We inspect the pipework of gas compressor stations and build our own field equipment. Welds in these pipes are now judged from outside, or by people who climb in after a long shutdown. We need a tethered, tracked inspection crawler that goes in through an existing hatch, travels along level pipe, climbs risers, and stops at a weld so that a camera head can look all round it. The head must be exchangeable for other tools that we will build later.

The pipes are steel, rough with weld beads and slightly oval. They are emptied before work, but gas can remain, so the crawler must be safe in it. If it fails inside, we must be able to drag it out by a line. The operator sits at the hatch and needs to see ahead, behind and at the weld. Our own workshop will build, repair and service it.

| Need | Target or limit |
|---|---|
| Bores, any slope up to vertical | 700 to 1000 mm |
| Bores, level travel only | up to 1400 mm |
| Entry hatch | 500 mm round |
| Tool | up to 9 kg, turning endlessly at up to 3 rev/min |
| Tool axis to pipe axis, 700 to 1000 mm bores | within 5 mm |
| Travel speed | at least 4 m/min |
| Mass with camera head | at most 80 kg |
| Supply through 250 m of tether | 300 V DC, 500 W |
| Pull on recovery point / tether connector | 5 kN / 2 kN |
| Surroundings | outdoor, −10 to 50 °C |
| Explosive gas | IEC 60079, group IIA, T4 |
| Volume | 10 a year |
| Build cost | at most €60,000 each |

The designer's answer:

**What a riser asks for**

The riser sets the drive. At the 80 kg limit the crawler weighs 785 N, and in a vertical pipe none of that presses the tracks on the wall. Something must push across the bore. Two tracks below and one above can do it. With 1,400 N at the crown, the two lower tracks react with 1,400/cos 20° in a 1000 mm bore, so the wall carries about 2,890 N in all. Holding 785 N then takes a friction coefficient of 0.27, and the tether's drag comes on top. At 0.6, which studs on rough steel may give, some 950 N of that grip remain for the tether. That needs a test.

The alternative is three tracks at 120° on equal arms. It centres itself, but each arm must travel 150 mm between the two bores, and the lower two carry the machine's weight through their linkages all day. I bolt the two lower tracks to a rigid base and move only what is above them.

The lower tracks stand 344 mm apart, canted 25°. Their normals meet about 454 mm from the belts, so they lie flat in a bore near 910 mm. In a 700 mm bore the belt's outer edge carries the load, and in a 1000 mm bore its inner edge. Steel strips therefore back the toothed edges, and acetal skids the smooth middle.

**Two lifts that must fold**

The tool must sit on the pipe's axis, so the deck that carries it rises separately from the top track. The deck gets 167 mm of travel and the top track 297 mm. A plain vertical screw is the simple answer, but folded there are only 107 mm between base and deck plate, and 247 mm between deck and the top track's bar. A single-stage screw is longer than its stroke, so neither fits.

Scissors do. One stands under the deck and a double one on each side of the tool's drive. Their upper ends run in 45° V slots. As the body scissor's half span closes from 99 to 36 mm, the links give 112 mm and the slots another 63 mm. Four 18 mm hardened posts guide the deck, so the scissor only lifts.

Each scissor is closed by a lengthwise Tr16x4 screw with right and left hand threads. The gearmotor gives 8 N m; times 56/18 and 0.9 that is 22 N m, and at 31% screw efficiency the two nuts pull with 10.9 kN. At the outer ends of the body scissor's slots the deck moves 5.1 times as fast as a nut, which leaves 2.1 kN before friction in pins and slots. It must carry the crown's 1.4 kN plus about 47 kg of deck and load, 1.86 kN. I rate it at 1.95 kN, which allows less than a tenth for friction. So the operator sets the deck's height first, against its 0.46 kN of weight, and presses the top track on afterwards, while the deck's screw only holds. Lifting under the full load is to be tested. The top lift needs 1.4 kN at 700 mm, where the ratio is 5.5 and about 1.6 kN remain after friction. The screws lock themselves, so a power cut drops nothing.

Weld beads and ovality need give. The top track hangs on four springs, 95 N/mm together, preloaded by 7 mm. Another 8 mm brings them to 1,430 N, with 8 mm left to the stop. A small potentiometer on the right-hand side reads their travel, and so the wall force.

**Three equal track units**

A 100 W motor with brake and 81:1 gearhead lies lengthwise in each track and turns the two rear pulleys through a 2.5:1 bevel pair. I hold the gearhead to 11 N m, which gives 25 N m at their shaft. On a 35 mm pitch radius that is 714 N a track. At a friction of 0.6 in a 1000 mm bore the lower tracks slip at 447 N each, and torque holds the top one to 714 N: about 1,610 N in all, which leaves 820 N for the tether. At 20 rev/min and 220 mm a turn the speed is 4.4 m/min. Three drive shafts at 25 N m take 157 W, so even at half efficiency the supply carries them.

The belt is a bought 50 mm T10 with bronze cleats, each holding four hard studs. With square outer ends, the lower tracks' cleats would touch a 700 mm bore about 0.2 mm before their studs, so the end toward the cover plate is bevelled by 0.8 mm over the last 5 mm, and the studs touch about 0.8 mm first. The inner end stays square, and carries the crawler on a flat floor. The top unit is the same as the lower ones, with trunnion plates added. Guard rollers on the lower tracks and shoulder rollers on the deck are there for edges and walls beside the body, as at a branch or in a bend.

**Turning the tool**

A 40 W motor in a steel barrel drives a hollow shaft through 353:1 and a 22:68 spur pair. The gearhead's 7.5 N m become 23, rated at 20. A 9 kg tool weighs 88 N, so its centre may lie 227 mm off the axis. With its centre 51 mm ahead of the flange, it loads the front bearing, a 6008, with about 270 N. A slip ring on the shaft's tail lets it turn endlessly. The tool flange is a 60 mm spigot with a dowel and three cone screws that draw the faces together.

The camera head has a fixed 50 mm lens, and the sensor slides 51 to 63 mm behind it. Walls 292 and 860 mm away are sharp at 60.3 and 53.1 mm, which covers bores from 700 to 1400 mm.

**Living with gas**

I could fill the cases with inert gas under pressure, but that means a gas line along 250 m of tether and a shutdown at each leak. I take flameproof cases instead, to be tested at 10 bar. Every lid but the barrel's threaded ends is laid out for 12.5 mm of flame path ahead of its O-ring, and no screw passes a wall but for the track motors', which threaded plugs shut in. This costs mass. The largest lid closes a mouth of 106 × 240 mm: 25 kN at 10 bar, or about 1 kN on average for each of 26 M4 screws, and an estimated 1.8 kN on the most loaded.

**Making ten a year for the price**

Ten machines don't repay a mould or a casting pattern, so nearly every case, plate and link is milled from 6061, with 7075 for nut blocks, slot cheeks and pulleys. Inside corners get a cutter's radius. Rollers, pins and hub covers are turned, spur gears hobbed, and the base tray is one laser-cut, folded 2 mm sheet. To hold the cost, both lifts use the same type of gearmotor, screw set, nut block and rail, and the track unit is built three times. Motors, bearings, belts, glands and converters are bought.

**Cables, assembly and service**

The 300 V feed two converters, for 48 V and 24 V, in the box on the flank. Each of the six 48 V drives has its own board, fuse and plug, and each cable its own gland or connector. The bus cables to the base hang in a loop inside a curved guard. The tether's feed and the top track's cable hang in free bights.

The track units are built first, then the base with its screw and posts, and the lower tracks go on. The deck is lowered over the posts and takes the tool drive, followed by the top lift, side boxes, top track, tail box, cables and head. To change a belt, one side plate is jacked off its bearing; the motor bay stays shut.

**Check against the brief**

- Climbing, 700 to 1000 mm: reach met. The studs get to 974 mm with the springs at their working point, and a 1000 mm bore needs 970; where ovality asks for more than 974, the springs lose 95 N with each millimetre. Grip with the tether: to be tested, above all at 700 mm, where each of the lower tracks' cleats bites with its outermost stud alone. If it slips in a riser, up to 80 kg fall. The controller therefore stops the climb and sets the brakes when the potentiometer reads less wall force than the grip test calls for; at a hatch below, the operator and everyone else must keep to the side of the opening. Brakes can't stop studs that slip, though, and nothing in the model catches a falling crawler: an arrester has to be worked out before release. At full torque a track warms by an estimated 1.2 K a minute; from 50 °C that allows about 25 minutes before its thermistor makes it rest at 80 °C.
- Level travel to 1400 mm: focus met, though the head then sits 211 mm below the axis. Lighting to be tested, and so is the pull: the top track no longer reaches the wall, and at a friction of 0.6 the weight alone gives about 485 N for the tether at 80 kg, and 410 N at the expected 68 kg.
- Bends between level pipe and riser: not shown. The passage must be worked out for the tightest one, whose radius the buyer has to give.
- Sight: one camera looks ahead and one behind, each between two lamps, and the head's camera at the weld. Their picture at the hatch is to be tested.
- Hatch: missed. Folded, the crawler needs about 630 mm, or 590 mm with the head off. Shrunk by 500/590 it would press only in bores up to about 850 mm and lose the 1000 mm bore, so I keep the size. Stations with a 500 mm hatch need another way in. A question to the buyer: do they have an opening of 630 mm, or is a second, smaller crawler wanted for bores up to about 850 mm?
- Tool: met, 9 kg at 3 rev/min, with its centre up to 227 mm off the axis.
- Centring: as drawn about 3 mm off at 700 mm and 2 mm at 1000 mm, of 5 allowed. Whether the 2 mm left at 700 mm cover ovality, beads under the tracks and play isn't shown. They must be summed; if they need more, the deck must go lower.
- Speed: met, 4.4 m/min.
- Mass: met on estimate. The design mass is 60 kg, but I expect nearer 68 kg. To be weighed.
- Supply: 300 V met; 500 W to be tested with tether losses.
- Recovery: met at the eye, which is 5 mm thick and has 140 mm² beside its hole, so 5 kN give 36 MPa; even three times that at the hole's edge stays under the 240 MPa at which 6061-T6 yields. The screwed joints from base to tracks are to be tested. Nothing releases the brakes from outside, so a dead crawler skids, at an estimated 2.6 kN when 4.3 kN press on the wall. Its hard studs then scrape steel where gas can remain, so each crawler is to come with a recovery winch, not in the model yet, approved for the same gas, whose line runs in at no more than the crawler's own 4.4 m/min even from a full drum. At that speed 2.6 kN make about 190 W of heat. The studs must still be tested for sparks on the full 250 m of line, which stretches and can jerk them along faster than the winch pulls.
- Tether connector: met by its anchor, where 2 kN at 24 mm height pry each of two M6 screws with 4 kN, of the 9 at which it yields. The bought connector's own strength is to be tested.
- Temperature and explosion protection: to be tested and certified.
- Volume: the processes chosen suit 10 a year, but the workshop's hours for them are still to be added up.
- Cost: not costed; parts and labour must be priced against the €60,000 before release. The shared lift parts, the repeated track unit and the absence of tooling serve it. The recovery winch that comes with each crawler and the fall arrester are still to be counted in.

The grip and spark tests, the certificate for explosive gas, the fall arrester, the costing and the answers about the hatch and the bends still hold up the crawler's release.

design.py (build123d, millimetres) builds the pieces and their assembly, and ends with product, the parts list, where each made piece names the folder of its shop programs. Part 1 of 6:

FILE: design.py
"""Three-track gas pipe crawler with an optical weld head. The head looks toward -y."""

import contextlib
import math

from build123d import *


# Metric screws: pitch, tap drill, clearance hole, key
PITCH = {2.5: 0.45, 3: 0.5, 4: 0.7, 5: 0.8, 6: 1.0, 8: 1.25, 12: 1.5, 16: 1.5, 22: 1.5}
TAP_DRILL = {3: 2.5, 4: 3.3, 5: 4.2, 6: 5.0, 8: 6.8, 12: 10.5, 16: 14.5, 22: 20.5}
CLEAR = {3: 3.4, 4: 4.5, 5: 5.5, 6: 6.6, 8: 9.0}
CAP_HEAD = {3: (5.5, 2.5), 4: (7, 3), 5: (8.5, 4), 6: (10, 5), 8: (13, 6)}
SMALL_KEY = {3: 2, 4: 2.5, 5: 3, 6: 4}
SUNK_HEAD = 2.24  # ISO 10642, times the thread
# Ball bearings: bore, outside, width, outside of the inner ring
BEARINGS = {"6900": (10, 22, 6, 13.8), "6001": (12, 28, 8, 17.1), "6002": (15, 32, 9, 20.4), "6005": (25, 47, 12, 32), "6008": (40, 68, 15, 49), "3201": (12, 32, 15.9, 18.4)}
TIGHT, TURNED_TIGHT = 0.03, 0.05  # interference of press fits: of ground dowels, and of turned pieces
SNUG = 0.02  # bearing seats N7, under the ring's size
PLAY = 0.05  # running fits, taken off the shaft
# Flameproof cases, IEC 60079-1 group IIA, tested at 10 bar: 12.5 mm of path ahead of the O-ring and the screws and along each shaft, gap under 0.3;
# 8 mm of thread; 10 mm of cement; no screw through a wall, and 3 mm of metal between a blind hole and the wall's other side
FLAME_PATH, FLAME_GAP, LID_SPIGOT, LID_SKIRT = 12.5, 0.1, 11, 2.5
CORD, GROOVE_DEEP, GROOVE_WIDE = 1.5, 1.15, 2.1
ROUND_SPIGOT, REBATE, SLEEVE_WALL = 17, 3.4, 2  # a spigot whose O-ring lies in a rebate; the bronze round a shaft
LEAD_IN, LEAD_IN_ANGLE, LEAD_IN_ROUND = 1.5, 20, 0.3  # a rebate's mouth, to ISO 3601-2; a collar on the spigot pushes the ring past it
EDGE_BREAK = 0.3  # on the edges that a hand meets; it is drawn on bent sheet only, and the lead-ins' rounds not at all
MOTOR_KEY, MOTOR_PLATE, PINION_FLOAT = (3, 14), 4, 0.3

# Base
PLATE = 8
BASE_TOP, BASE_HALF, FRONT, BASE_REAR = 72, 120, -195, 235
TRAY_SHEET, TRAY_BOTTOM, TRAY_BEND = 2, 18, 2
TRAY_TOP, TRAY_NOTCH_Z, TRAY_CABLE = BASE_TOP - 0.5, 36, (-119, -84, 100)  # notches for bulkheads and cables
TRAY_END_SCREWS, TRAY_REAR_SCREWS, TRAY_SIDE_SCREWS = (-110, -101, -43, -34, 34, 43, 101, 110), (-101, 101), (226,)
POST_X, POST_Y, POST_D, POST_LENGTH, POST_FOOT = 105, 125, 18, 340, 10
POST_PILOT, POST_BUSH, BUSH_SPAN, SPRING_SEAT = 14, 20, 102, 2
POST_FLANGE, POST_FLANGE_SCREWS = (28, 40, 3), [(x, y) for x in (-8.5, 8.5) for y in (-15.5, 15.5)]
POST_SPRING, TRACK_SPRING = (25, 1.5), (22, 3.2)  # outside, wire
HOOK_Y, HOOK_SCREWS = (-86, 20), (-109, -98)
BULKHEAD, BULKHEAD_SCREWS = 12, (-80, -40, 40, 80)
BASE_BOX, BASE_BOX_AT = (78, 110, 33), (79, -3)
BASE_BOX_FEET, BASE_BOX_DROP, BASE_BOX_PORTS = ((-34, -33), (34, 33)), (8, 35), ((-21, 15), (0, 15), (21, 15))
BASE_BOX_TAB, TAB_SCREWS = (20, -63, 3), ((-15, -59), (15, -59))
BASE_CABLE_HOLES, LOOP_GRIPS = ((-48, 1), (79, 160)), ((-100, 208), (-100, 186), (-100, 164))
CLIP_HOLES = [(s * x, y) for x, y in ((107, -178), (107, -160), (80, -157), (33, -157), (80, -82), (66, -82)) for s in (-1, 1)]  # M3, for cable clips
CLIP_HOLES += [(-93, -66), (-80, -66), (-80, -26), (-80, -11), (-80, 11), (-106, -17), (-106, 72)]
ANCHOR_AT, ANCHOR_EYE, ANCHOR, TETHER_THREAD = (85, 222), 24, 12, 22
TOW_EYE, TOW_HALF, TOW_ENDS, TOW_SCREWS = 5, 22, (196, 271), [(x, y) for x in (-13, 13) for y in (205, 223)]

# Track units: x across the belt, y along, z toward the upper run
CANT, TRACK_X, TRACK_Y = 25, 172, 7
TRACK_HALF = 165  # middle to each pulley
PULLEY_R, PULLEY_TEETH = 34.1, 22  # T10 belt, 880 long
BELT_HALF, BELT_R, RIB_R, RIB_WIDTH = 25, 38, 44.5, 10
LAND_HALF, STRIP = 16, 0.5  # the belt's smooth middle runs on idler and skids, the tips of its teeth on steel strips
CLEAT_R, CLEAT_WIDTH, CLEATS_A_RUN = 47, 14, 9
CLEAT_BEVEL = (5, 0.8)  # length and depth at the end toward the cover plate, so that the studs touch first in a small pipe
STUD, STUD_LENGTH, STUD_PITCH, INSERT_DEEP = 2.5, 7, 11, 5.5
CORE_HALF, CORE_HIGH, CORE_ENDS, BAY_ENDS, BAY_HIGH = 26, 31, (-127, 130), (-121, 93.5), 21.5
BAY_CORNER, BAY_LEDGE, BAY_LEDGE_DEEP, BAY_SKIRT = 5.5, 8, 8, 2.5
SIDE, SIDE_R = 10, 37
WALL_LINE = 27
BOLT_Y, FORK_Y = (-119, 98), (-119, 23)
SIDE_SCREWS = [(y, s * WALL_LINE) for y in (-102, -48, 48, FORK_Y[1], 122) for s in (-1, 1)]
SIDE_DOWELS, JACK_Y = ((110, -22), (110, 22)), 110
TRACK_GLAND_Y, TRACK_BOARD_Y, TRACK_BOARD_X = -100, -89, 15.5
TRACK_GLAND_Z = 9  # the top track's gland clears the top bar with the nose down and the springs pressed home
SKID_SCREWS, SKID_SUNK, HUB_SCREW, TENSION_SEAT = ((0, -104), (0, 0), (0, 110)), 0.5, 19, -197
BEVEL_MODULE, BEVEL_TEETH, BEVEL_FACE = 1.5, (16, 40), 10
SHAFT_HEX, PULLEY_SEAT, BEVEL_SEAT = 16, 16.5, 7
BIG_MOTOR, TRACK_MOTOR_SHAFT = 146, 22  # from the flange to the brake's back, and to the shaft's end
TRACK_MOTOR_Y, TRACK_SHAFT_FLATS, MOTOR_PILOT = BAY_ENDS[1] - MOTOR_PLATE, 8, 22
SHANK_D, NEEDLE_D, NEEDLES = 15, 21, (12, 14)  # the pinion's shank in needle bearings HK1512 and HK1514-RS
STOPPER_D, STOPPER_PITCH, STOPPER_LENGTH = 8, 0.75, 10  # the threaded plugs that shut the motor's screws in
BEVEL_ROOM, BEVEL_WALL, BEVEL_CASE_SCREWS, BEVEL_CASE_SEAT, MOTOR_SCREW_SEAT = 62, 1.6, ((-4, -24), (-4, 24)), 162, 112.5
GUARD_OUT, GUARD_D, ROLLER_WIDTH, FORK_HALF = 56, 34, 18, 15
TRACK_Z = CLEAT_R * math.cos(math.radians(CANT)) + BELT_HALF * math.sin(math.radians(CANT))

# Screw drives of both lifts, from the plate that they stand on
SCREW_Z, LEAD, SCREW_SHOULDER = 33, 4, 179
BRACKET_HALF, BRACKET_DEEP, BRACKET_HIGH, BRACKET_FEET = 23, 16, 47, (-14, 14)
BRACKET_Y = (FRONT + BRACKET_DEEP / 2, 0, -FRONT - BRACKET_DEEP / 2)
BRACKET_CAP, CAP_THICK, CAP_SCREWS = (31, 25, 3), 3, [(x, z) for x in (-10.5, 10.5) for z in (-8, 8)]
RAIL, RAIL_Z, RAIL_SCREW_Z = 4, (6, 25), 17
BODY_SWITCHES, TOP_SWITCHES, SWITCH_GAP, SWITCH_PITCH = (57, 161), (66.5, 170.5), 0.4, 0.5
NUT_D, NUT_LENGTH, BLOCK_NOSE, BLOCK_TAIL, SHOE_HIGH = 28, 32, -63, 12, 10
SHOE_SCREWS, SOLE, NUT_SET_Y, KEEPER, KEEPER_SCREWS = ((-13, -26), (13, -26), (-8, 7), (8, 7)), 0.5, -47, 2, 17.5
CASE_WALL, CASE_FLOOR, CASE_BACK, CASE_SKIN, LID = -FRONT, 214, 230, 4, 7
CASE_SCREWS, CASE_FEET = [(x, z) for x in (-19, 19) for z in (-9, 9)], [(x, y) for x in (-30, 30) for y in (201, 223)]
GEAR_Y, GEAR_WIDTH = 215, 10
WHEEL_TEETH, PINION_TEETH, IDLER_TEETH = 56, 18, 35  # module 1
SCREW_HEX, SCREW_STUD, JOURNAL_D, JOURNAL = 10, 7, 14, 7  # the screws' driven ends, and the pinion's journal in the lid
WHEEL_HUB, IDLER_DOWEL = GEAR_Y - CASE_WALL - BEARINGS["3201"][2], 12
CAN_D, CAN_BORE, BODY_CAN, TOP_CAN = 36, 33, (219, 33), (150, 12)  # length, and thickness of the closed end
CAN_FLANGE, CAN_SCREWS, CAN_PORT, CAN_FLAT = (42, 4), 23, 199, 15
LIFT_FLANGE, LIFT_MOTOR_LENGTH = 200, 126
BODY_TRAIN, BODY_SLOPE = 49, 167  # how far, and at what angle, the body lift's motor lies from its screw
LIFT_MOTOR_SCREWS = 13  # radius of four M3
LIFT_GEARHEAD = 103  # the planetary gearhead's ratio
SUN_D, SUN_ENDS, MAGNET_D, MAGNET_ENDS, MAGNET_SHAFT = 11, (-15, -10), 10, (-98, -72), 4  # the lift motor's rotor, from the flange

# Scissors
LINK_HALF, LINK_END, LINK_MIDDLE, LAP, FORK_GAP, TONGUE_HALF, TIP_HALF = 19.5, 13, 16, 45, 13.2, 12, 15
BODY_ARM, LOWER_ARM, UPPER_ARM = 110, 120, 116  # pivot to each end
BODY_SPAN, TOP_SPAN = 78, 102
PIVOT_D, BUSH_D, SLOT_PIN_D, ROLLER_D = 12, 14, 10, 14
FOOT_HALF, FOOT_SEAT, FOOT_GROOVE, FOOT_BUSH = 22.4, 13, 11.6, 4.5
BODY_SLOT, TOP_SLOT = (36, 99), (46, 110)  # ends of the 45 degree slots, from their apex
BODY_RANGE, TOP_RANGE = (-75, 92), (-45, 252)  # they centre the rotor and press the crown in bores of 700 to 1000
BODY_CHEEK_X, BODY_CHEEK_SCREWS = 21, ((-55, 100), (0, 100), (55, 100))
TOP_X, BAR_HALF, CHEEK, CHEEK_RIM, CHEEK_BOTTOM, CHEEK_TOP = 65, 16.5, 5, 3, 34, 132
BAR_SCREWS, LUG_SCREWS = (-88, -48, 48, 88), ((-11, 45), (11, 45))
CHEEK_HOLES, BEAM_HOLES = [(s * y, z) for y, z in ((7, 117), (68, 95)) for s in (-1, 1)], ((-36, 10), (24, 1))  # for cable ties
GUIDE_Y, GUIDE_D, GUIDE_LENGTH, FLOAT, SENSOR_Y = 70, 10, 40, 16, -34
BELLY_POCKET, BAR_SEAT, BEAM_SEAT, WORKING_FLOAT = 6, 5.5, 10, 8  # how deep the beam's belly and the springs' ends are let in
KEEL, KEEL_HALF, KEEL_PAD, KEEL_Z, KEEL_SLOT = 3, 16, 1.5, (-75, 92), (-62, 74)
KEEL_SCREWS = [(y, z + up) for up in (40, 0) for y, z in LUG_SCREWS]
GAS_ROD = 75
PLUG_Y, PLUG_OUT, PLUG_SCREWS = 88, 14, ((-5, -10), (5, -10))
BEAM_HALF, BEAM_TOP, TRUNNION_DROP, ROCK = 14, 17, 4, 6
ROCK_PIN, ROCK_PIN_D = (36, 7), 10
TRUNNION_PLATE, TRUNNION_SCREWS = 5, SIDE_SCREWS[2:6]

# Deck
DECK_TOP, DECK_HALF, DECK_REAR = 262, 122, 265
WEB_X, WEB_FEET = 29, (-125, 125, 158)
SHELF_Z, SHELF = 407, 6
SLEEVE_D, SLEEVE_COLLAR, SLEEVE_BOTTOM = 22, 25, 215
UPRIGHT_WIDTH, UPRIGHT_SCREWS = 30, (-9, 9)
FRONT_UPRIGHT, FLANK_UPRIGHTS = (102, -162), ((118, -70), (118, 185))
SHOULDER_AT, SHOULDER_TILT, SHOULDER_D, SHOULDER_SCREWS = (215, 454), 14, 44, (137, 153)
BAND_X, BAND_R, BAND_SWEEP, BAND_FLAT = (-165, -130), 102, 170, (-135, -110)
PEDESTAL_AT, PEDESTAL, PEDESTAL_SCREWS, PEDESTAL_TOP_SCREWS = (76, 246), 12, (-9, 9), (8, 21)

# Rotor
ROTOR_Z, ROTOR_MODULE, ROTOR_TEETH = 376, 1.5, (22, 68)
ROTOR_OFFSET = ROTOR_MODULE * sum(ROTOR_TEETH) / 2
FLANGE_FACE, COVER_FRONT, CASE_JOINT, ROTOR_FLOOR, CASE_REAR = -241, -228, -208, -193, -186
REAR_BEARING, HOUSING_WALL, SLIP_RING_Y, HOUSING_REAR = -184, (-170.5, -158), -98.5, -76
HOUSING_BORE, HOUSING_MOUTH, HOUSING_LID, ENCODER_SCREWS = 40, 52, 4, ((-17, 0), (17, 0))
SHAFT_TAIL, SHAFT_FLAT = (-171, -146), 8.5  # the flat drives encoder and slip ring
BARREL_D, BARREL_BORE, BARREL_ENDS, BARREL_CAP = 70, 65, (-174, 140), 10
BARREL_THREAD, BARREL_PITCH, BARREL_SEAT, BARREL_GROOVE, BARREL_SPIGOT = 66, 1, 67, (1.5, 3.6), 16
CUP_D, CUP_RIM, CUP_SCREWS, ROTOR_MOTOR_Y, ROTOR_PINION_HUB = 46, 3, 27, -178, 1.5
ROTOR_JOURNAL_D, ROTOR_COLLAR_D, ROTOR_BOSS_D = 18, 24, 28  # the pinion's journal and its collar, and the cover's boss round the bush
COVER_SCREWS = [(7, 107)] + [(s * x, z) for x, z in ((46, 52), (71, 5), (47, -46)) for s in (-1, 1)]
COVER_DOWELS, COVER_RECESS, COVER_SUNK = ((72, 17), (-7, 107)), 62, 3
HOUSING_SCREWS = [(x, z) for x in (-22.5, 22.5) for z in (-22.5, 22.5)]
HOUSING_SIDE_SCREWS = [(y, z) for y in (-160, -122) for z in (-22.5, 22.5)]
BIG_MOTOR_SCREWS, BARREL_SCREWS, SLIP_RING_SCREWS = 17.5, ((-28.5, 0), (28.5, 0), (0, 28.5)), 23
STAY_EYE, STAY_SIDE_Z = 26, (372, 388)
CARRIER_SCREWS, CARRIER_DROP, CARRIER_BOARD, CARRIER_HALF, CARRIER_LENGTH = ((-14, 4), (14, 4)), 16, -58, 21, 94
ROTOR_HUB, ROTOR_WHEEL_BORE, ROTOR_KEY_SEAT, ROTOR_KEY_ENDS = 47, 32, 13, (CASE_JOINT + 3.5, CASE_JOINT + 8.5)
SPIGOT_D, SPIGOT_DEEP, MODULE_DOWEL = 60, 9, (0, 17)
CONE_LINE, VEE_LINE, VEE, CONE_TIP = 4.5, 4.1, 2.5, 0.625  # the set screws' cones bear on the far flank of a V groove, and draw the faces together
PLUG_FLANGE, PLUG_FLANGE_SCREWS = (26, 2), ((-9, 2.4), (9, 2.4))  # off the middle, so that plug and socket go in one way only

# Head: from where its upright axis meets the rotor's
HEAD_Y, HEAD_HALF, HEAD_CORNER, HEAD_Z, HEAD_BORE = -292, 48, 14, (-80, 14), 72
HEAD_MID, HEAD_BEVEL, HEAD_COVER = sum(HEAD_Z) / 2, 54, 3  # the bevel's radius on the top face
HEAD_MOUTH, FRONT_MOUTH, SIDE_MOUTH = (HEAD_BORE, HEAD_BORE, HEAD_BORE / 2), (34, 62, 8.5), (46, 66, 6.5)  # width, length and corner
HEAD_WAYS = (0, -32)  # heights of the cable holes to the rotor and to the laser box
ADAPTER_SCREWS = ((-21, 4), (21, 4), (-17, -15), (17, -15))
FRONT_COVER_SCREWS = [(x, z) for x in (-23, 0, 23) for z in (-38, 0, 38) if x or z]
SIDE_COVER_SCREWS = [(y, z) for y in (-29.5, 29.5) for z in (-39, 0, 39)]
STAGE_SCREWS, CARRIAGE_SCREWS, WELD_CAMERA_SCREWS = [(x, y) for x in (-11, 11) for y in (-26, 26)], ((-18, 10), (18, 10)), ((-7, 18), (7, 18))
STAGE_SEAT, STAGE_FOOT, SADDLE = 7.5, 5.5, (-28, -20)
TURRET_TOP, RING, RING_SCREWS = 72, 11, 43.5
TURRET_ROOF, TURRET_SCREWS, TURRET_GRIP = 13, 44, 32  # its screws come from below, beside the cavity
HEAD_PANE, HEAD_OPENING, RING_LIP = (54, 6), 45, 3
LENS_D, LENS_LENGTH, LENS_SEAT, LENS_SCREW_Z, LENS_FLANGE, HOLDER_SCREWS = 28, 36, 4, 23, 3, 31
RING_LAMP, RING_LAMP_Z, RING_LAMP_SCREWS, RING_LAMP_PADS = (29, 53), 3, ((0, -23), (0, 23)), (-23, 0)
IMAGE_DISTANCE, SENSOR_DEEP = 57, 4  # from the middle of the 50 mm lens to the sensor at mid stroke, and from the camera's face to it
CAMERA_FACE = HEAD_Z[0] + LENS_SEAT + LENS_LENGTH / 2 + IMAGE_DISTANCE - SENSOR_DEEP
SIDE_BOX_X, SIDE_BOX_Z, SIDE_BOX_HALF, SIDE_LID = -66, (-99, 84), 28, 12
SIDE_BOX_MOUTH, SIDE_BOX_MID, SIDE_BOX_NECK, SIDE_LID_RIM = (46, 166, 8.5), -5, (20, 20, 10), 6
SIDE_BOX_SCREWS, SIDE_LID_SCREWS = ([(y, z) for y in (-29.5, 29.5) for z in row] for row in ((-65, -28, 8), (46, 77)))
SIDE_END_SCREWS = ((-17, -95), (0, -95), (17, -95))
HOOD_SCREWS, HOOD_TOP, HEAD_BOARD_Z = ((-3, -15), (-3, 15)), 100, 18
NECK_AT, NECK_SPIGOT, NECK_SCREWS = (25, -8), 9, ((0, -13.5), (0, 13.5))
NECK_WAY = ((10, 180), (-28, 225), (-75, 241), (-126, 227), (-171, 178), (-189, 112), (-188, 62))
PROJECTOR_TOP, PROJECTOR_TILT, PROJECTOR_D, PROJECTOR_LENGTH = (-163, -22), 19, 27, 96
CLAMP_DOWN, CLAMP_REACH, ARM_SCREWS, ARM_GRIP, ARM_HOLES = 22, 30, (45, 57), 14, ((-112, -7), (-118, -19))

# Boxes: width, length, depth; boards: width, length, screw holes
BOX_WALL, BOX_CORNER, BOX_FLOOR, BOX_LID, BOSS, BOARD, GLAND_THREAD = 10, 8.5, 4, 4, 6.5, 1.6, 8
# At 10 bar the flank box's floor bears 110 MPa, its lid, 10 thick within the spigot, 75, and the most loaded M4 1.8 kN of the 3.9 at which it yields
FLANK_WALL, FLANK_FLOOR, FLANK_LAND, FLANK_LID, FLANK_LID_WEB = 12, 6, 11, 7, 3
FLANK_BOX, FLANK_AT = (130, 264, 50), (DECK_HALF, 57.5, 313)
FLANK_HANGERS, FLANK_PORT_Z, EARTH_STUD = (-30, 45), 28, (-44, 112)
FLANK_TOP_PORTS, FLANK_FRONT_PORTS, FLANK_REAR_PORTS, TETHER_PORT = (-78, 2), (12,), (-34, 0, 34), (100, 25)
CONVERTER_AT, CONTROLLER_AT = ((0, 84), (0, 20)), (0, -65)
CONVERTER_SCREWS = [(s * 50.8 / 2, t * 48.26 / 2) for s in (-1, 1) for t in (-1, 1)]  # half brick, DOSA standard: 2.0 x 1.9 inches
FUSE_AT, FUSE_SCREWS, FUSE_HIGH = (43, 52), ((0, -24), (0, 24)), 13
RESISTOR_AT = (-43, 14)
TAIL_BOX, TAIL_AT = (226, 66, 46), (0, 218, 457)
TAIL_PORT_Z, BREATHER_AT, TAIL_BOARD_AT, JUNCTION_AT = 26, (92, -12), (-58, 0), (22, 0)
TAIL_FLOOR_PORTS, TAIL_FEED_PORT, TAIL_END_PORTS = (-96.5, -52.5, -31.5, -10.5, 10.5, 52.5, 96.5), 31.5, (10.5, -10.5)  # one for each cable
CAMERA_LUG, CAMERA_BACK_SCREWS, PEDESTAL_LUG = 6, ((-28, -19), (-28, 19)), 27  # lugs outside the tail box's wall
CAMERA_BOX, CAMERA_LID, CAMERA_CORNER, LAMP_Y, LEDGE = (78, 172, 38), 7, 7, 48, 11.5
CAMERA_MOUTH, CAMERA_LID_WEB = (56, 152, 12), 3  # width, length and corner
CAMERA_LID_SCREWS = [(s * x, t * y) for x, y in ((32, 78), (34, 38)) for s in (-1, 1) for t in (-1, 1)] + [(0, -82), (0, 82), (-34, 0), (34, 0)]
CAMERA_MOUNT, CAMERA_MOUNT_Z, CAMERA_PORT_Z, LEDGE_SCREWS = (-19, 19), 22, 15, ((-20, 0), (20, 0))
FRONT_CAMERA_AT, REAR_CAMERA_X = (145, -140, 348.5), -15
LAMP_BEZEL, CAMERA_BEZEL, BEZEL_PROUD = (49, 36), (39, 18), 1  # outside, opening
LAMP_PANE, CAMERA_PANE, BEZEL_LIP, BEZEL_FLANGE = (45, 6), (32, 4), 2, (2.5, 2)
DRIVE_BOARD = (40, 62, ((-16, -27), (16, -27), (0, 27)))
JUNCTION_BOARD = (40, 84, ((-16, -38), (16, -38), (0, 38)))
CONTROLLER_BOARD = (96, 90, [(x, y) for x in (-39, 39) for y in (-40, 40)])
HEAD_BOARD = (40, 90, ((0, -40), (0, 40)))
LAMP_BOARD_D = 49


def cos(degrees):
    return math.cos(math.radians(degrees))


def sin(degrees):
    return math.sin(math.radians(degrees))


def rise(arm, span):
    """Height of a scissor's pivot over its feet."""
    return math.sqrt(arm**2 - span**2)


def circle_of(radius, count, start=45, centre=(0, 0)):
    return [(centre[0] + radius * cos(start + 360 * k / count), centre[1] + radius * sin(start + 360 * k / count)) for k in range(count)]


def shifted(points, u, v):
    return [(p[0] + u, p[1] + v, *p[2:]) for p in points]


def swung(points, angle):
    return [(p[0] * cos(angle) - p[1] * sin(angle), p[0] * sin(angle) + p[1] * cos(angle), *p[2:]) for p in points]


def both_sides(points):
    """A whole outline from its right half."""
    return [*points, *[(-p[0], *p[1:]) for p in reversed(points)]]


# Places that follow from the sizes
REBATE_WIDE, RING_DEEP, FLARE = GROOVE_DEEP - FLAME_GAP, (LEAD_IN + REBATE) / 2, LEAD_IN * sin(LEAD_IN_ANGLE) / cos(LEAD_IN_ANGLE)
POSTS = [(x, y) for x in (-POST_X, POST_X) for y in (-POST_Y, POST_Y)]
STUDS = [(STUD_PITCH * (k - 1.5), 0) for k in range(4)]
TOW_NOTCH_Z = BASE_TOP - PLATE - TOW_EYE - 1
UPRIGHTS = [FRONT_UPRIGHT, (-FRONT_UPRIGHT[0], FRONT_UPRIGHT[1]), *FLANK_UPRIGHTS, *[(-x, y) for x, y in FLANK_UPRIGHTS]]
BODY_APEX = BASE_TOP + SCREW_Z + 2 * rise(BODY_ARM, BODY_SPAN) - BODY_SPAN
KNEE_Z = DECK_TOP + SCREW_Z + 2 * rise(LOWER_ARM, TOP_SPAN)
TOP_APEX = KNEE_Z + 2 * rise(UPPER_ARM, TOP_SPAN) - TOP_SPAN
BAR_TOP = TOP_APEX + CHEEK_TOP
SPRING_ROOM = GUIDE_LENGTH - PLATE
TRUNNION_Z = BAR_TOP + SPRING_ROOM - TRUNNION_DROP
POST_SPRING_ROOM = SLEEVE_BOTTOM - SPRING_SEAT - BASE_TOP - POST_FOOT
SPRING_PILOT = POST_SPRING[0] / 2 - POST_SPRING[1] - 0.25
WHEEL_MESH, PINION_MESH = (WHEEL_TEETH + IDLER_TEETH) / 2, (IDLER_TEETH + PINION_TEETH) / 2
BODY_MOTOR = circle_of(BODY_TRAIN, 1, BODY_SLOPE, (0, SCREW_Z))[0]
BODY_IDLER = circle_of(WHEEL_MESH, 1, BODY_SLOPE - math.degrees(math.acos((BODY_TRAIN**2 + WHEEL_MESH**2 - PINION_MESH**2) / (2 * BODY_TRAIN * WHEEL_MESH))), (0, SCREW_Z))[0]
TOP_TRAIN = WHEEL_MESH + PINION_MESH
TOP_SLOPE = math.degrees(math.acos(TOP_X / TOP_TRAIN))
TOP_MOTOR = (0, SCREW_Z + TOP_TRAIN * sin(TOP_SLOPE))
IDLER_AT = circle_of(WHEEL_MESH, 1, 180 - TOP_SLOPE, (TOP_X, SCREW_Z))[0]
TOP_IDLERS = [(s * IDLER_AT[0], IDLER_AT[1]) for s in (1, -1)]
BODY_CASE_OUTLINE = [(-78, 0), (38, 0), (38, 72, 10), (-14, 90, 20), (-52, 90, 20), (-78, 72, 10)]
BODY_LID_SCREWS = ((-71, 8), (33.5, 18), (31, 65), (-71, 66), (-42, 7), (-4, 80))
BODY_CASE_BLOCK = [(-38, 0), (38, 0), (38, 54, 8), (-30, 78, 10), (-70, 66, 5), (-70, 18, 5)]
TOP_CASE_OUTLINE = both_sides([(24, 25, 8), (32, 0), (102, 0), (102, 64, 14), (16, 90, 20)])
TOP_CASE_BLOCK = both_sides([(38, 40, 6.5), (41, 0), (89, 0), (89, 54, 8), (36, 60, 6.5), (23, 86, 5)])
TOP_LID_SCREWS = [(s * x, z) for x, z in ((95, 7), (94, 58), (18, 81), (36, 8)) for s in (-1, 1)]
CAN_BOSS = LIFT_FLANGE - ROUND_SPIGOT + 0.2  # the flange stands off, so that the can's rim clamps the motor plate
IDLER_HUB = (CASE_FLOOR - GEAR_Y + 0.15, CASE_BACK - GEAR_Y - 0.15)
CLAMP_SCREW = shifted(swung([(CLAMP_REACH, -CLAMP_DOWN)], PROJECTOR_TILT), *PROJECTOR_TOP)[0]
ROTOR_NUT = CASE_JOINT + GEAR_WIDTH + 2
ROTOR_MOTOR_SHAFT = ROTOR_MOTOR_Y - ROTOR_NUT + MOTOR_KEY[1] + 1
CUP_SEAT = BARREL_ENDS[0] + BARREL_SPIGOT
LIFT_MOTOR_SHAFT = GEAR_Y + MOTOR_KEY[1] + 1 - LIFT_FLANGE
STAY_Y = BARREL_ENDS[1] + BARREL_CAP + PLATE / 2
CAMERA_LUG_SCREWS = [(REAR_CAMERA_X + y, -(TAIL_BOX[1] + CAMERA_BOX[0]) / 2 - x) for x, y in CAMERA_BACK_SCREWS]
PEDESTAL_HIGH = TAIL_AT[2] - TAIL_BOX[1] / 2 - DECK_TOP

# ---------------------------------------------------------------- sketches and features
# A sketch across X is drawn in (y, z), across Y in (x, z), across Z in (x, y).
WAYS = {"+X": (1, 0, 0), "-X": (-1, 0, 0), "+Y": (0, 1, 0), "-Y": (0, -1, 0), "+Z": (0, 0, 1), "-Z": (0, 0, -1)}


def across(axis, level):
    return {"X": Plane.YZ.offset(level), "Y": Plane.XZ.offset(-level), "Z": Plane.XY.offset(level)}[axis]


def at(point, z="+Z", x=None):
    """A place whose own z and x point the given ways."""
    z = Vector(WAYS.get(z, z))
    x = Vector(WAYS.get(x, x)) if x else Vector(0, 1, 0) if abs(z.Y) < 1e-9 and abs(z.X) > 1e-9 else Vector(1, 0, 0) if abs(z.X) < 1e-9 else Vector(0, 0, 1)
    return Plane(point, x, z).location


def on(face, level, points):
    """Places on the face that looks the given way, with z out of it."""
    return [at(across(face[1], level).from_local_coords(tuple(p[:2])), face) for p in points]


def outline(corners):
    """A polygon; a third number rounds its corner."""
    runs = []
    for before, corner, after in zip([corners[-1], *corners], corners, [*corners[1:], corners[0]]):
        p = Vector(*corner[:2])
        if len(corner) < 3:
            runs.append((p,))
            continue
        a, b = (Vector(*before[:2]) - p).normalized(), (Vector(*after[:2]) - p).normalized()
        half, radius = math.acos(a.dot(b)) / 2, corner[2]
        runs.append((p + a * (radius / math.tan(half)), p + (a + b).normalized() * (radius / math.sin(half) - radius), p + b * (radius / math.tan(half))))
    edges = [Edge.make_three_point_arc(*run) for run in runs if len(run) == 3]
    edges += [Edge.make_line(a[-1], b[0]) for a, b in zip(runs, [*runs[1:], runs[0]]) if (a[-1] - b[0]).length > 1e-6]
    return Face(Wire(edges))


def rectangle(u0, u1, v0, v1, radius=0):
    return outline([(u, v, radius) if radius else (u, v) for u, v in ((u0, v0), (u1, v0), (u1, v1), (u0, v1))])


def centred(width, length, radius=0):
    return rectangle(-width / 2, width / 2, -length / 2, length / 2, radius)


def octagon(width, length, corner):
    w, h = width / 2, length / 2
    return outline(both_sides([(w - corner, -h), (w, corner - h), (w, h - corner), (w - corner, h)]))


def discs(diameter, points=((0, 0),)):
    with BuildSketch(mode=Mode.PRIVATE) as sketch:
        with Locations(*[tuple(p) for p in points]):
            Circle(diameter / 2)
    return sketch.sketch


def hexagon(flats):
    return outline(circle_of(flats / 2 / cos(30), 6, 0))


def wrapped(*circles):
    """The outline of a band laid round circles (u, v, radius), which are listed anticlockwise."""
    touches = []
    for a, b in zip(circles, [*circles[1:], circles[0]]):
        touches.append(math.degrees(math.atan2(b[1] - a[1], b[0] - a[0]) - math.acos((a[2] - b[2]) / math.dist(a[:2], b[:2]))))
    rim = lambda c, angle: circle_of(c[2], 1, angle, c)[0]
    edges = []
    for k, c in enumerate(circles):
        start, sweep = touches[k - 1], (touches[k] - touches[k - 1]) % 360
        edges.append(Edge.make_three_point_arc(rim(c, start), rim(c, start + sweep / 2), rim(c, start + sweep)))
        edges.append(Edge.make_line(rim(c, touches[k]), rim(circles[(k + 1) % len(circles)], touches[k])))
    return Face(Wire(edges))


def slot(a, b, width):
    return wrapped((*a, width / 2), (*b, width / 2))


def blended(shapes, radius):
    """Several outlines as one, with a cutter's radius where they meet."""
    own = [v.center() for shape in shapes for v in shape.vertices()]
    with BuildSketch(mode=Mode.PRIVATE) as sketch:
        for shape in shapes:
            add(shape)
        fillet([v for v in sketch.vertices() if all((v.center() - p).length > 1e-4 for p in own)], radius)
    return sketch.sketch


def gear_outline(module, teeth, backlash=0.08):
    """Involute teeth of 20 degrees, the first on +x."""
    pitch = module * teeth / 2
    base, root, tip = pitch * cos(20), pitch - 1.25 * module, pitch + module
    involute = lambda r: math.degrees(math.sqrt(max(r * r / base**2 - 1, 0)) - math.acos(min(base / r, 1)))
    half = lambda r: 90 / teeth - math.degrees(backlash / 2 / pitch) + involute(pitch) - involute(r)
    spot = lambda r, k, side: circle_of(r, 1, 360 * k / teeth + side * half(r))[0]
    low, edges = max(base, root), []
    for k in range(teeth):
        for side in (-1, 1):
            edges.append(Edge.make_three_point_arc(spot(low, k, side), spot((low + tip) / 2, k, side), spot(tip, k, side)))
            if low > root:
                edges.append(Edge.make_line(spot(root, k, side), spot(low, k, side)))
        edges += [Edge.make_line(spot(tip, k, -1), spot(tip, k, 1)), Edge.make_line(spot(root, k, 1), spot(root, k + 1, -1))]
    return Face(Wire(edges))


def gear_blank(module, teeth, shaft):
    """The turned section that the teeth are cut from."""
    tip = module * (teeth + 2) / 2
    return [(shaft / 2 + 0.3, 0), (tip, 0), (tip, GEAR_WIDTH), (shaft / 2, GEAR_WIDTH), (shaft / 2, 0.3)]


def pad(axis, start, end, sketch, mode=Mode.ADD):
    """Extrudes a sketch between two levels of an axis."""
    extrude([face.moved(across(axis, min(start, end)).location) for face in sketch.faces()], abs(end - start), dir=WAYS["+" + axis], mode=mode)


def pocket(axis, start, end, sketch):
    pad(axis, start, end, sketch, Mode.SUBTRACT)


def section(corners):
    """Half of a round piece as (radius, z); a third number chamfers its corner."""
    points = []
    for before, corner, after in zip([corners[-1], *corners], corners, [*corners[1:], corners[0]]):
        p = Vector(corner[0], 0, corner[1])
        points += [p + (Vector(q[0], 0, q[1]) - p).normalized() * corner[2] for q in (before, after)] if len(corner) > 2 else [p]
    return Face(Wire.make_polygon(points))


def turn(*corners, mode=Mode.ADD):
    revolve(section(corners), Axis.Z, mode=mode)


def bore(places, *corners):
    """Holes of one section, which runs from z = 0 down into the face."""
    tool = Solid.revolve(section([(0, 0), *corners]), 360, Axis.Z)
    add([tool.moved(place) for place in places], mode=Mode.SUBTRACT)


def drill(places, diameter, depth, lead_in=0):
    r = diameter / 2
    bore(places, *([(r + lead_in, 0), (r, -lead_in)] if lead_in else [(r, 0)]), (r, -depth), (0, -depth))


def tap(places, size, engaged):
    """Blind tapped holes for a screw that goes in so far: the thread, the tap drill's run-on and its point."""
    thread, core = engaged + 2 * PITCH[size], TAP_DRILL[size] / 2
    depth = thread + 2 * PITCH[size]
    bore(places, (size / 2, 0), (size / 2, -thread), (core, -thread), (core, -depth), (0, -depth - core * cos(59) / sin(59)))


def countersink(places, size, depth, below=0):
    head, r = SUNK_HEAD * size / 2 + below, CLEAR[size] / 2
    bore(places, (head, 0), (r, r - head), (r, -depth), (0, -depth))


def counterbore(places, size, depth, sunk):
    drill(places, CLEAR[size], depth)
    drill(places, CAP_HEAD[size][0] + 0.5, sunk)


def spigot_socket(places, diameter, depth):
    """A round flameproof joint, with the lead-in and the rebate for its O-ring at the mouth."""
    r = diameter / 2 + REBATE_WIDE
    drill(places, diameter, depth)
    bore(places, (r + FLARE, 0), (r, -LEAD_IN), (r, -REBATE), (0, -REBATE))


def keyed_bore(diameter, key, length):
    """A bore along z with its DIN 6885 keyway toward +x."""
    drill(on("-Z", 0, [(0, 0)]), diameter, length, 0.3)
    pocket("Z", 0, length, rectangle(0, keyway_top(diameter, key), -key / 2, key / 2))


def keyway_top(diameter, key):
    return diameter / 2 + {3: 1.4, 5: 2.3}[key]


def make_ring(inside, outside, length, edge=0):
    """A tube, washer, pane or seal."""
    with BuildPart() as part:
        broken = (edge,) if edge else ()
        turn((inside / 2, 0), (outside / 2, 0, *broken), (outside / 2, length, *broken), (inside / 2, length))
    return part.part


# ---------------------------------------------------------------- standard parts
def make_cap_screw(size, length):
    head, key = CAP_HEAD[size]
    with BuildPart() as part:
        turn((0, -length), (size / 2, -length, 0.12 * size), (size / 2, 0), (head / 2, 0), (head / 2, size, 0.1 * size), (0, size))
        pocket("Z", 0.45 * size, size, hexagon(key))
    return part.part


def make_sunk_screw(size, length):
    head = SUNK_HEAD * size / 2
    with BuildPart() as part:
        turn((0, -length), (size / 2, -length, 0.1 * size), (size / 2, size / 2 - head), (head, 0), (0, 0))
        pocket("Z", -0.44 * size, 0, hexagon(SMALL_KEY[size]))
    return part.part


def make_button_screw(size, length):
    with BuildPart() as part:
        crown = [(r * size, z * size) for r, z in ((0.95, 0), (0.95, 0.08), (0.86, 0.22), (0.65, 0.42), (0.42, 0.55), (0, 0.55))]
        turn((0, -length), (size / 2, -length, 0.12 * size), (size / 2, 0), *crown)
        pocket("Z", 0.22 * size, size, hexagon(SMALL_KEY[size]))
    return part.part


def make_set_screw(size, length, tip=0):
    """With the radius of a tip, it has a 90 degree cone point."""
    with BuildPart() as part:
        turn((0, -length), (size / 2, -length, size / 2 - tip if tip else 0.1 * size), (size / 2, 0), (0, 0))
        pocket("Z", -min(0.65 * size, length / 2), 0, hexagon(size / 2))
    return part.part


def make_thin_nut():
    """ISO 4035 M8."""
    with BuildPart() as part:
        pad("Z", 0, 4, hexagon(13))
        drill(on("+Z", 4, [(0, 0)]), 8, 4)
    return part.part


def make_dowel(diameter, length):
    return make_ring(0, diameter, length, diameter / 10)


def make_inner_ring(number):
    inside, _, width, shoulder = BEARINGS[number]
    return make_ring(inside, shoulder, width)


def make_outer_ring(number):
    _, outside, width, shoulder = BEARINGS[number]
    return make_ring(shoulder + 0.6, outside, width, 0.3)


def make_o_ring(inside, cord):
    with BuildPart() as part:
        Torus((inside + cord) / 2, cord / 2)
    return part.part


def make_lid_ring(path):
    """An O-ring as it lies round a lid's spigot."""
    with BuildPart() as part:
        line = path.outer_wire()
        sweep(Face(Wire.make_circle(CORD / 2, Plane(line @ 0, z_dir=line % 0))), line)
    return part.part


def make_gland(size):
    """Seals and clamps one cable; thread 1.5 to EN 60423."""
    flats, way, top = size + 3, {12: 3.5, 16: 4.5}[size], size + 9
    with BuildPart() as part:
        turn((way, -GLAND_THREAD), (size / 2, -GLAND_THREAD, 0.6), (size / 2, 6), (flats / 2, 6), (flats / 2, top, 2), (way, top))
        pad("Z", 0, 3.5, hexagon(flats))
        pad("Z", 7, 14, hexagon(flats + 0.2))
        pocket("Z", 0, top, discs(2 * way))
    return part.part


# ---------------------------------------------------------------- track units
def bay_mouth(grow=0):
    return rectangle(BAY_ENDS[0] - grow, BAY_ENDS[1] + BAY_LEDGE + grow, -BAY_HIGH - grow, BAY_HIGH + grow, BAY_CORNER + grow)


def make_track_core():
    """The flameproof case of motor and board."""
    wall, motor_screws = CORE_ENDS[1] - BAY_ENDS[1], on("+Y", CORE_ENDS[1], circle_of(BIG_MOTOR_SCREWS, 4))
    board_screws, out = [(TRACK_BOARD_Y - y, z) for z, y in DRIVE_BOARD[2]], BAY_HIGH + 1
    side_land = both_sides([(4, 13, 2.5), (4, BAY_HIGH, BAY_CORNER), (11, BAY_HIGH), (11, out)])
    end_land = both_sides([(4, 12.5, 2.5), (4, BAY_HIGH, BAY_CORNER), (11, BAY_HIGH), (11, out)])
    with BuildPart() as part:
        pad("X", -CORE_HALF, CORE_HALF, rectangle(*CORE_ENDS, -CORE_HIGH, CORE_HIGH))
        pocket("X", -CORE_HALF, BAY_HIGH, rectangle(*BAY_ENDS, -BAY_HIGH, BAY_HIGH, BAY_CORNER))
        pocket("X", -CORE_HALF, BAY_LEDGE_DEEP - CORE_HALF, bay_mouth())
        pocket("X", -CORE_HALF, REBATE - CORE_HALF, bay_mouth(REBATE_WIDE))
        loft([across("X", -CORE_HALF) * bay_mouth(REBATE_WIDE + FLARE), across("X", LEAD_IN - CORE_HALF) * bay_mouth(REBATE_WIDE)], ruled=True, mode=Mode.SUBTRACT)
        for land in (*[shifted(swung(side_land, a), board_screws[0][0], 0) for a in (0, 180)], shifted(swung(end_land, 90), BAY_ENDS[0] + BAY_HIGH, 0)):
            pad("X", TRACK_BOARD_X, BAY_HIGH, outline(land))
        tap(on("-X", TRACK_BOARD_X, board_screws), 3, 4.5)
        for face, level in (("+X", CORE_HALF), ("-X", -CORE_HALF)):
            tap(on(face, level, SIDE_SCREWS), 5, 10)
            drill(on(face, level, SIDE_DOWELS), 5 - TIGHT, 9)
        drill(on("+X", CORE_HALF, [(y, s * WALL_LINE) for y in BOLT_Y for s in (-1, 1)]), CLEAR[5], 2 * CORE_HALF)
        drill(on("+Y", CORE_ENDS[1], [(0, 0)]), NEEDLE_D - TIGHT, wall, 0.5)
        drill(motor_screws, 4.3, wall)
        drill(motor_screws, 7.3, CORE_ENDS[1] - MOTOR_SCREW_SEAT)
        drill(motor_screws, STOPPER_D, STOPPER_LENGTH + 2 * STOPPER_PITCH)
        tap(on("+Y", CORE_ENDS[1], BEVEL_CASE_SCREWS), 4, 8)
        for face, level in (("+Z", CORE_HIGH), ("-Z", -CORE_HIGH)):
            tap(on(face, level, SKID_SCREWS), 3, 3 + SKID_SUNK)
    return part.part


def make_motor_seat():
    """Its flats clear the bay's round corners, so that the round gearhead seats."""
    with BuildPart() as part:
        pad("Z", 0, MOTOR_PLATE, discs(42.6) & centred(50, 2 * (BAY_HIGH - BAY_CORNER)))
        drill(on("+Z", MOTOR_PLATE, [(0, 0)]), NEEDLE_D + PLAY, MOTOR_PLATE, 0.3)
        drill(on("-Z", 0, [(0, 0)]), MOTOR_PILOT + PLAY, 2.1, 0.3)
        drill(on("-Z", 0, circle_of(BIG_MOTOR_SCREWS, 4)), 4.3, MOTOR_PLATE)
    return part.part


def make_bevel_case():
    """Between the two pulleys: it shuts the bevel pair in, packed with grease."""
    axis, high, rim = [(TRACK_HALF, 0)], BEVEL_ROOM / 2 + BEVEL_WALL, PULLEY_SEAT - 0.3
    with BuildPart() as part:
        pad("X", -rim, rim, rectangle(CORE_ENDS[1], TRACK_HALF, -high, high))
        pad("X", -rim, rim, discs(2 * high, axis))
        pocket("X", BEVEL_SEAT - 0.5, rim, discs(BEVEL_ROOM, axis))
        drill(on("-X", -rim, axis), 22.5, 2 * rim)
        drill(on("-X", -rim, axis), 28, 4, 0.5)
        drill(on("-Y", CORE_ENDS[1], [(0, 0)]), 27.5, 19)
        drill(on("-Y", CORE_ENDS[1], BEVEL_CASE_SCREWS), CLEAR[4], BEVEL_CASE_SEAT - CORE_ENDS[1])
        drill(on("-Y", BEVEL_CASE_SEAT, BEVEL_CASE_SCREWS), 7.5, high + 3)
    return part.part


def make_flame_sleeve():
    """Between the needle bearings: the flame path along the pinion's shank."""
    return make_ring(SHANK_D + 2 * FLAME_GAP, NEEDLE_D - TIGHT + TURNED_TIGHT, FLAME_PATH, 0.5)


def make_shaft_sleeve(shaft):
    """Pressed into a wall: the flame path along a shaft that passes it."""
    return make_ring(shaft + 2 * FLAME_GAP, shaft + 2 * SLEEVE_WALL + TURNED_TIGHT, FLAME_PATH, 0.5)


def side_plate():
    """What both side plates share; z = 0 lies on the core, x runs toward the upper run."""
    flat = lambda points: [(z, y) for y, z in points]
    pad("Z", 0, SIDE, slot((0, -TRACK_HALF), (0, TRACK_HALF), 2 * SIDE_R))
    pocket("Z", 0, SIDE, rectangle(-6.5, 6.5, TENSION_SEAT - 12, TENSION_SEAT, 3.1))
    pocket("Z", 0, SIDE, slot((0, -TRACK_HALF - 3), (0, -TRACK_HALF + 3), 12.1))
    drill(on("-Y", TENSION_SEAT, [(0, SIDE / 2)]), CLEAR[4], 26)
    drill(on("-Z", 0, [(0, TRACK_HALF)]), BEARINGS["6002"][1] - SNUG, 8.1, 0.5)
    drill(on("-Z", 0, [(0, TRACK_HALF)]), 26, 8.6)
    countersink(on("+Z", SIDE, flat(SIDE_SCREWS)), 5, SIDE)
    drill(on("+Z", SIDE, [(s * WALL_LINE, y) for y in BOLT_Y for s in (-1, 1)]), CLEAR[5], SIDE)
    drill(on("+Z", SIDE, [(s * HUB_SCREW, -TRACK_HALF) for s in (-1, 1)]), 4, SIDE)
    drill(on("-Z", 0, flat(SIDE_DOWELS)), 5 + TIGHT, SIDE, 0.5)

def make_track_gland_plate():
    """The motor bay's lid; behind the gearhead its spigot is shorter, and lies on a ledge."""
    half, front, deep, ledge = BAY_HIGH - FLAME_GAP, BAY_ENDS[0] + FLAME_GAP, REBATE + FLAME_PATH, BAY_LEDGE_DEEP - FLAME_GAP
    spigot = lambda rear: rectangle(-half, half, front, rear - FLAME_GAP, BAY_CORNER - FLAME_GAP)
    hollow = lambda rear: rectangle(BAY_SKIRT - half, half - BAY_SKIRT, front + BAY_SKIRT, rear + FLAME_GAP, 5.2)
    with BuildPart() as part:
        side_plate()
        pad("Z", -LEAD_IN, 0, bay_mouth(REBATE_WIDE - FLAME_GAP).rotate(Axis.Z, 90))
        pad("Z", -ledge, 0, spigot(BAY_ENDS[1] + BAY_LEDGE))
        pad("Z", -deep, 0, spigot(BAY_ENDS[1]))
        pocket("Z", -deep, -ledge, hollow(CORE_ENDS[1]))
        pocket("Z", -deep, 0, hollow(BAY_ENDS[1]))
        pocket("Z", 0, 4, rectangle(-16, 16, TRACK_GLAND_Y + 12, BAY_ENDS[1] - 2, 8.5))
        drill(on("+Z", SIDE, [(TRACK_GLAND_Z, TRACK_GLAND_Y)]), 12, SIDE)
    return part.part


def make_track_cover_plate():
    """To change the belt it is jacked off its bearing by a screw in the tapped hole; the motor bay stays shut."""
    with BuildPart() as part:
        side_plate()
        drill(on("+Z", SIDE, [(0, JACK_Y)]), 4, SIDE)
        pocket("Z", 0, 7, rectangle(-20, 20, -114, 102, 8.5))
    return part.part


def make_hub_cover():
    with BuildPart() as part:
        turn((0, 0), (27, 0), (27, 6, 2.5), (0, 6))
        countersink(on("+Z", 6, [(-HUB_SCREW, 0), (HUB_SCREW, 0)]), 4, 6)
    return part.part


def make_trunnion_plate():
    """On each side of the top track: a long seat for the trunnion, and a slot whose ends stop the rocking."""
    high = TOP_X - BEAM_HALF - 0.3 - CORE_HALF - SIDE
    with BuildSketch() as stop:
        SlotArc(Edge.make_three_point_arc(*[swung([ROCK_PIN], a)[0] for a in (-ROCK, 0, ROCK)]), ROCK_PIN_D + 0.2)
    with BuildPart() as part:
        pad("X", 0, TRUNNION_PLATE, centred(112, 68, 8))
        pad("X", TRUNNION_PLATE, high, wrapped((0, 0, 11), (*ROCK_PIN, 14)))
        drill(on("+X", high, [(0, 0)]), PIVOT_D, high, 0.5)
        pocket("X", TRUNNION_PLATE, high, stop.sketch)
        countersink(on("+X", TRUNNION_PLATE, TRUNNION_SCREWS), 5, TRUNNION_PLATE)
    return part.part


def make_belt_skid():
    """Backs the belt, between its two rows of teeth, where it presses on the wall."""
    with BuildPart() as part:
        pad("Z", 0, 3, rectangle(-LAND_HALF, LAND_HALF, *CORE_ENDS, 2))
        countersink(on("+Z", 3, SKID_SCREWS), 3, 3, below=SKID_SUNK)
    return part.part


def make_wear_strip():
    """Backs a row of teeth when a small pipe loads the belt's edge."""
    with BuildPart() as part:
        pad("Z", 0, STRIP, rectangle((PULLEY_SEAT - BELT_HALF) / 2, (BELT_HALF - PULLEY_SEAT) / 2, *CORE_ENDS))
    return part.part


def make_drive_pulley():
    """One of the two T10 rims on the drive shaft."""
    width = BELT_HALF - PULLEY_SEAT
    gap = [(PULLEY_R + 1, 3.8), (PULLEY_R - 2.7, 2.1, 1.6), (PULLEY_R - 2.7, -2.1, 1.6), (PULLEY_R + 1, -3.8)]
    with BuildPart() as part:
        turn((0, 0), (PULLEY_R, 0), (PULLEY_R, width - 0.5), (10.2, width - 0.5), (10.2, width), (0, width))
        pocket("Z", 0, width, Sketch([outline(swung(gap, 360 * k / PULLEY_TEETH)) for k in range(PULLEY_TEETH)]))
        pocket("Z", 0, width, hexagon(SHAFT_HEX))
    return part.part


def make_drive_shaft():
    """Hexagon seats carry the pulleys and the bevel wheel."""
    journal, end = BEARINGS["6002"][0] / 2, BELT_HALF + BEARINGS["6002"][2]
    with BuildPart() as part:
        turn((0, -end), (journal, -end, 0.5), (journal, -PULLEY_SEAT), (11, -PULLEY_SEAT, 0.5), (11, BEVEL_SEAT), (journal, BEVEL_SEAT), (journal, end, 0.5), (0, end))
        pad("Z", -BELT_HALF + 0.3, BELT_HALF - 0.3, hexagon(SHAFT_HEX - PLAY))
    return part.part


def make_idler():
    """A plain drum between the belt's rows of teeth."""
    _, outside, width, _ = BEARINGS["6001"]
    seat = BELT_HALF - width
    half = [(12, seat), ((outside - SNUG) / 2, seat), ((outside - SNUG) / 2, BELT_HALF, 0.5), (21, BELT_HALF, 1), (21, LAND_HALF), (PULLEY_R, LAND_HALF, 1)]
    with BuildPart() as part:
        turn(*half, *[(p[0], -p[1], *p[2:]) for p in reversed(half)])
        drill(on("+Z", LAND_HALF, circle_of(26.5, 12, 15)), 10, 2 * LAND_HALF)
    return part.part


def make_idler_axle():
    """The two tension screws pull it forward in the side plates' slots."""
    seat, end = BELT_HALF - BEARINGS["6001"][2], CORE_HALF + SIDE - 0.2
    with BuildPart() as part:
        turn((0, -end), (6, -end, 0.5), (6, -seat), (7.5, -seat), (7.5, seat), (6, seat), (6, end, 0.5), (0, end))
        drill(on("-X", -6, [(0, s * (CORE_HALF + SIDE / 2)) for s in (-1, 1)]), 4, 12)
    return part.part


def rib_places():
    """Where each rib's foot of the normal lies on the line between the pulleys, and the way it faces."""
    run = [-TRACK_HALF + 2 * TRACK_HALF * k / CLEATS_A_RUN for k in range(CLEATS_A_RUN + 1)]
    return [(y, a) for a in (90, 270) for y in run] + [(TRACK_HALF, -30), (TRACK_HALF, 30), (-TRACK_HALF, 150), (-TRACK_HALF, 210)]


CLEAT_PLACES = [at((0, y + RIB_R * cos(a), RIB_R * sin(a)), (0, cos(a), sin(a)), "+X") for y, a in rib_places()]
INSERTS = [place * Pos(x, y, 0) for place in CLEAT_PLACES for x, y in STUDS]


def make_track_belt():
    rib = [(PULLEY_R + 1, -RIB_WIDTH / 2), (RIB_R, -RIB_WIDTH / 2), (RIB_R, RIB_WIDTH / 2), (PULLEY_R + 1, RIB_WIDTH / 2)]
    ends = (-TRACK_HALF, 0), (TRACK_HALF, 0)
    with BuildPart() as part:
        pad("X", -BELT_HALF, BELT_HALF, slot(*ends, 2 * BELT_R))
        pad("X", -BELT_HALF, BELT_HALF, Sketch([outline(shifted(swung(rib, a), y, 0)) for y, a in rib_places()]))
        pocket("X", -BELT_HALF, BELT_HALF, slot(*ends, 2 * PULLEY_R))  # without the row of teeth along each edge
        drill(INSERTS, STUD, INSERT_DEEP)  # its brass inserts are drawn as tapped holes
    return part.part


def make_cleat():
    """A low-sparking bronze cap on each rib; four studs screw it on, and bite the wall."""
    thick = CLEAT_R - RIB_R
    with BuildPart() as part:
        pad("Y", -CLEAT_WIDTH / 2, CLEAT_WIDTH / 2, outline([(-BELT_HALF, -2), (BELT_HALF, -2), (BELT_HALF, thick - CLEAT_BEVEL[1]), (BELT_HALF - CLEAT_BEVEL[0], thick), (-BELT_HALF, thick)]))
        pocket("Z", -2, 0, centred(2 * BELT_HALF, RIB_WIDTH + 0.2))
        drill(on("+Z", thick, STUDS), STUD + 0.2, thick)
    return part.part


def make_cleat_stud():
    with BuildPart() as part:
        pad("Z", -STUD_LENGTH, 0, discs(STUD))
        pad("Z", 0, 1.2, hexagon(4))
    return part.part


def bevel_teeth(teeth, mate):
    """Straight bevel teeth about z, the apex at the origin; gives the root's heel and toe as (radius, z)."""
    cone = math.degrees(math.atan2(teeth, mate))
    pitch = BEVEL_MODULE * teeth / 2
    length, back = pitch / sin(cone), pitch / cos(cone)
    toe = 1 - BEVEL_FACE / length
    involute = lambda r: math.tan(math.acos(min(back * cos(20) / r, 1))) - math.acos(min(back * cos(20) / r, 1))
    spot = lambda high, wide: Vector(pitch + high * cos(cone), wide, length * cos(cone) - high * sin(cone))
    flank = []
    for high in (-1.5, -0.7, 0, 0.5, 0.95):
        r = back + high * BEVEL_MODULE
        half = (math.pi * BEVEL_MODULE / 4 - 0.05) / back + involute(back) - involute(r)
        flank.append((r * math.cos(half) - back, r * math.sin(half)))
    heel = [spot(h, -w) for h, w in flank] + [spot(h, w) for h, w in reversed(flank)]
    tooth = Solid.make_loft([Wire.make_polygon([p * share for p in heel]) for share in (0.995, toe + 0.005)], True)
    root = spot(-1.25 * BEVEL_MODULE, 0)
    return [tooth.rotate(Axis.Z, 360 * k / teeth) for k in range(teeth)], (root.X, root.Z), (root.X * toe, root.Z * toe)


def make_bevel_wheel():
    teeth, heel, toe = bevel_teeth(*reversed(BEVEL_TEETH))
    with BuildPart() as part:
        turn((0, BEVEL_SEAT), (14, BEVEL_SEAT), (14, toe[1]), toe, heel, (heel[0], PULLEY_SEAT), (0, PULLEY_SEAT))
        pocket("Z", 0, PULLEY_SEAT, hexagon(SHAFT_HEX))
        add(teeth, clean=False)
    return part.part


def make_bevel_pinion():
    """In one piece with its shank, which runs in the needle bearings. Its blind bore takes the flats of the gearhead's shaft, on whose end the mesh presses it."""
    teeth, heel, toe = bevel_teeth(*BEVEL_TEETH)
    flange, neck = TRACK_HALF - TRACK_MOTOR_Y, TRACK_HALF - CORE_ENDS[1] - 1
    back, floor = flange - 2.5, flange - TRACK_MOTOR_SHAFT
    with BuildPart() as part:
        turn((0, toe[1]), toe, heel, (heel[0], neck), (SHANK_D / 2, neck), (SHANK_D / 2, back, 1), (0, back))
        add(teeth)
        pocket("Z", floor, back, discs(10) & centred(TRACK_SHAFT_FLATS, 12))
    return part.part


def shaft_root(diameter):
    return [(0, -9.9), (diameter / 2 + 2, -9.9), (diameter / 2 + 2, -7), (diameter / 2, -7)]


def shaft_room(diameter):
    return [(0, -10), (diameter / 2 + 2.1, -10), (diameter / 2 + 2.1, -6.9), (diameter / 2 + 0.1, -6.9)]


def make_big_gearmotor(encoder=10):
    """Planetary gearhead 42, brushless motor 40, spring-applied brake and an encoder, built in or on its back; z = 0 is its flange."""
    with BuildPart() as part:
        turn((5.1, 2), (MOTOR_PILOT / 2, 2), (MOTOR_PILOT / 2, 0), (21, 0), (21, -70, 1), (20, -70), (20, -124), (17, -124), (17, -126), (20, -126), (20, -BIG_MOTOR, 1),
             (0, -BIG_MOTOR), *shaft_room(10))
        if encoder:
            pad("Z", -BIG_MOTOR - encoder, -BIG_MOTOR, discs(16))
        drill(on("+Z", 0, circle_of(BIG_MOTOR_SCREWS, 4)), 4, 10)
    return part.part


def make_track_motor_shaft():
    with BuildPart() as part:
        turn(*shaft_root(10), (5, TRACK_MOTOR_SHAFT, 0.4), (0, TRACK_MOTOR_SHAFT))
        for s in (-1, 1):
            pocket("X", s * TRACK_SHAFT_FLATS / 2, s * 6, rectangle(-5, 5, 2.2, TRACK_MOTOR_SHAFT))
    return part.part


def key_seat(diameter):
    """The floor of the DIN 6885 seat in a gearhead's shaft."""
    return diameter / 2 - 1.8


def make_motor_shaft(diameter, length):
    """A gearhead's output: plain where it passes the flame sleeve, with a key seat beyond."""
    width, long = MOTOR_KEY
    with BuildPart() as part:
        turn(*shaft_root(diameter), (diameter / 2, length, 0.4), (0, length))
        pocket("X", key_seat(diameter), diameter, slot((0, length - 1 - long + width / 2), (0, length - 1 - width / 2), width))
    return part.part


def make_guard_fork():
    """z stands off the side plate, x lies along the roller's axle."""
    out, gap = GUARD_OUT - CORE_HALF - SIDE, ROLLER_WIDTH / 2 + 0.3
    with BuildPart() as part:
        pad("Y", -10, 10, outline(both_sides([(33, 0), (33, 5), (FORK_HALF, 5, 2.6), (FORK_HALF, out + 8, 2), (gap, out + 8), (gap, 2.5, 2.6)])))
        drill(on("+X", FORK_HALF, [(0, out)]), 8 - TIGHT, 2 * FORK_HALF)
        drill(on("-Z", 0, [(-WALL_LINE, 0), (WALL_LINE, 0)]), CLEAR[5], 5)
    return part.part
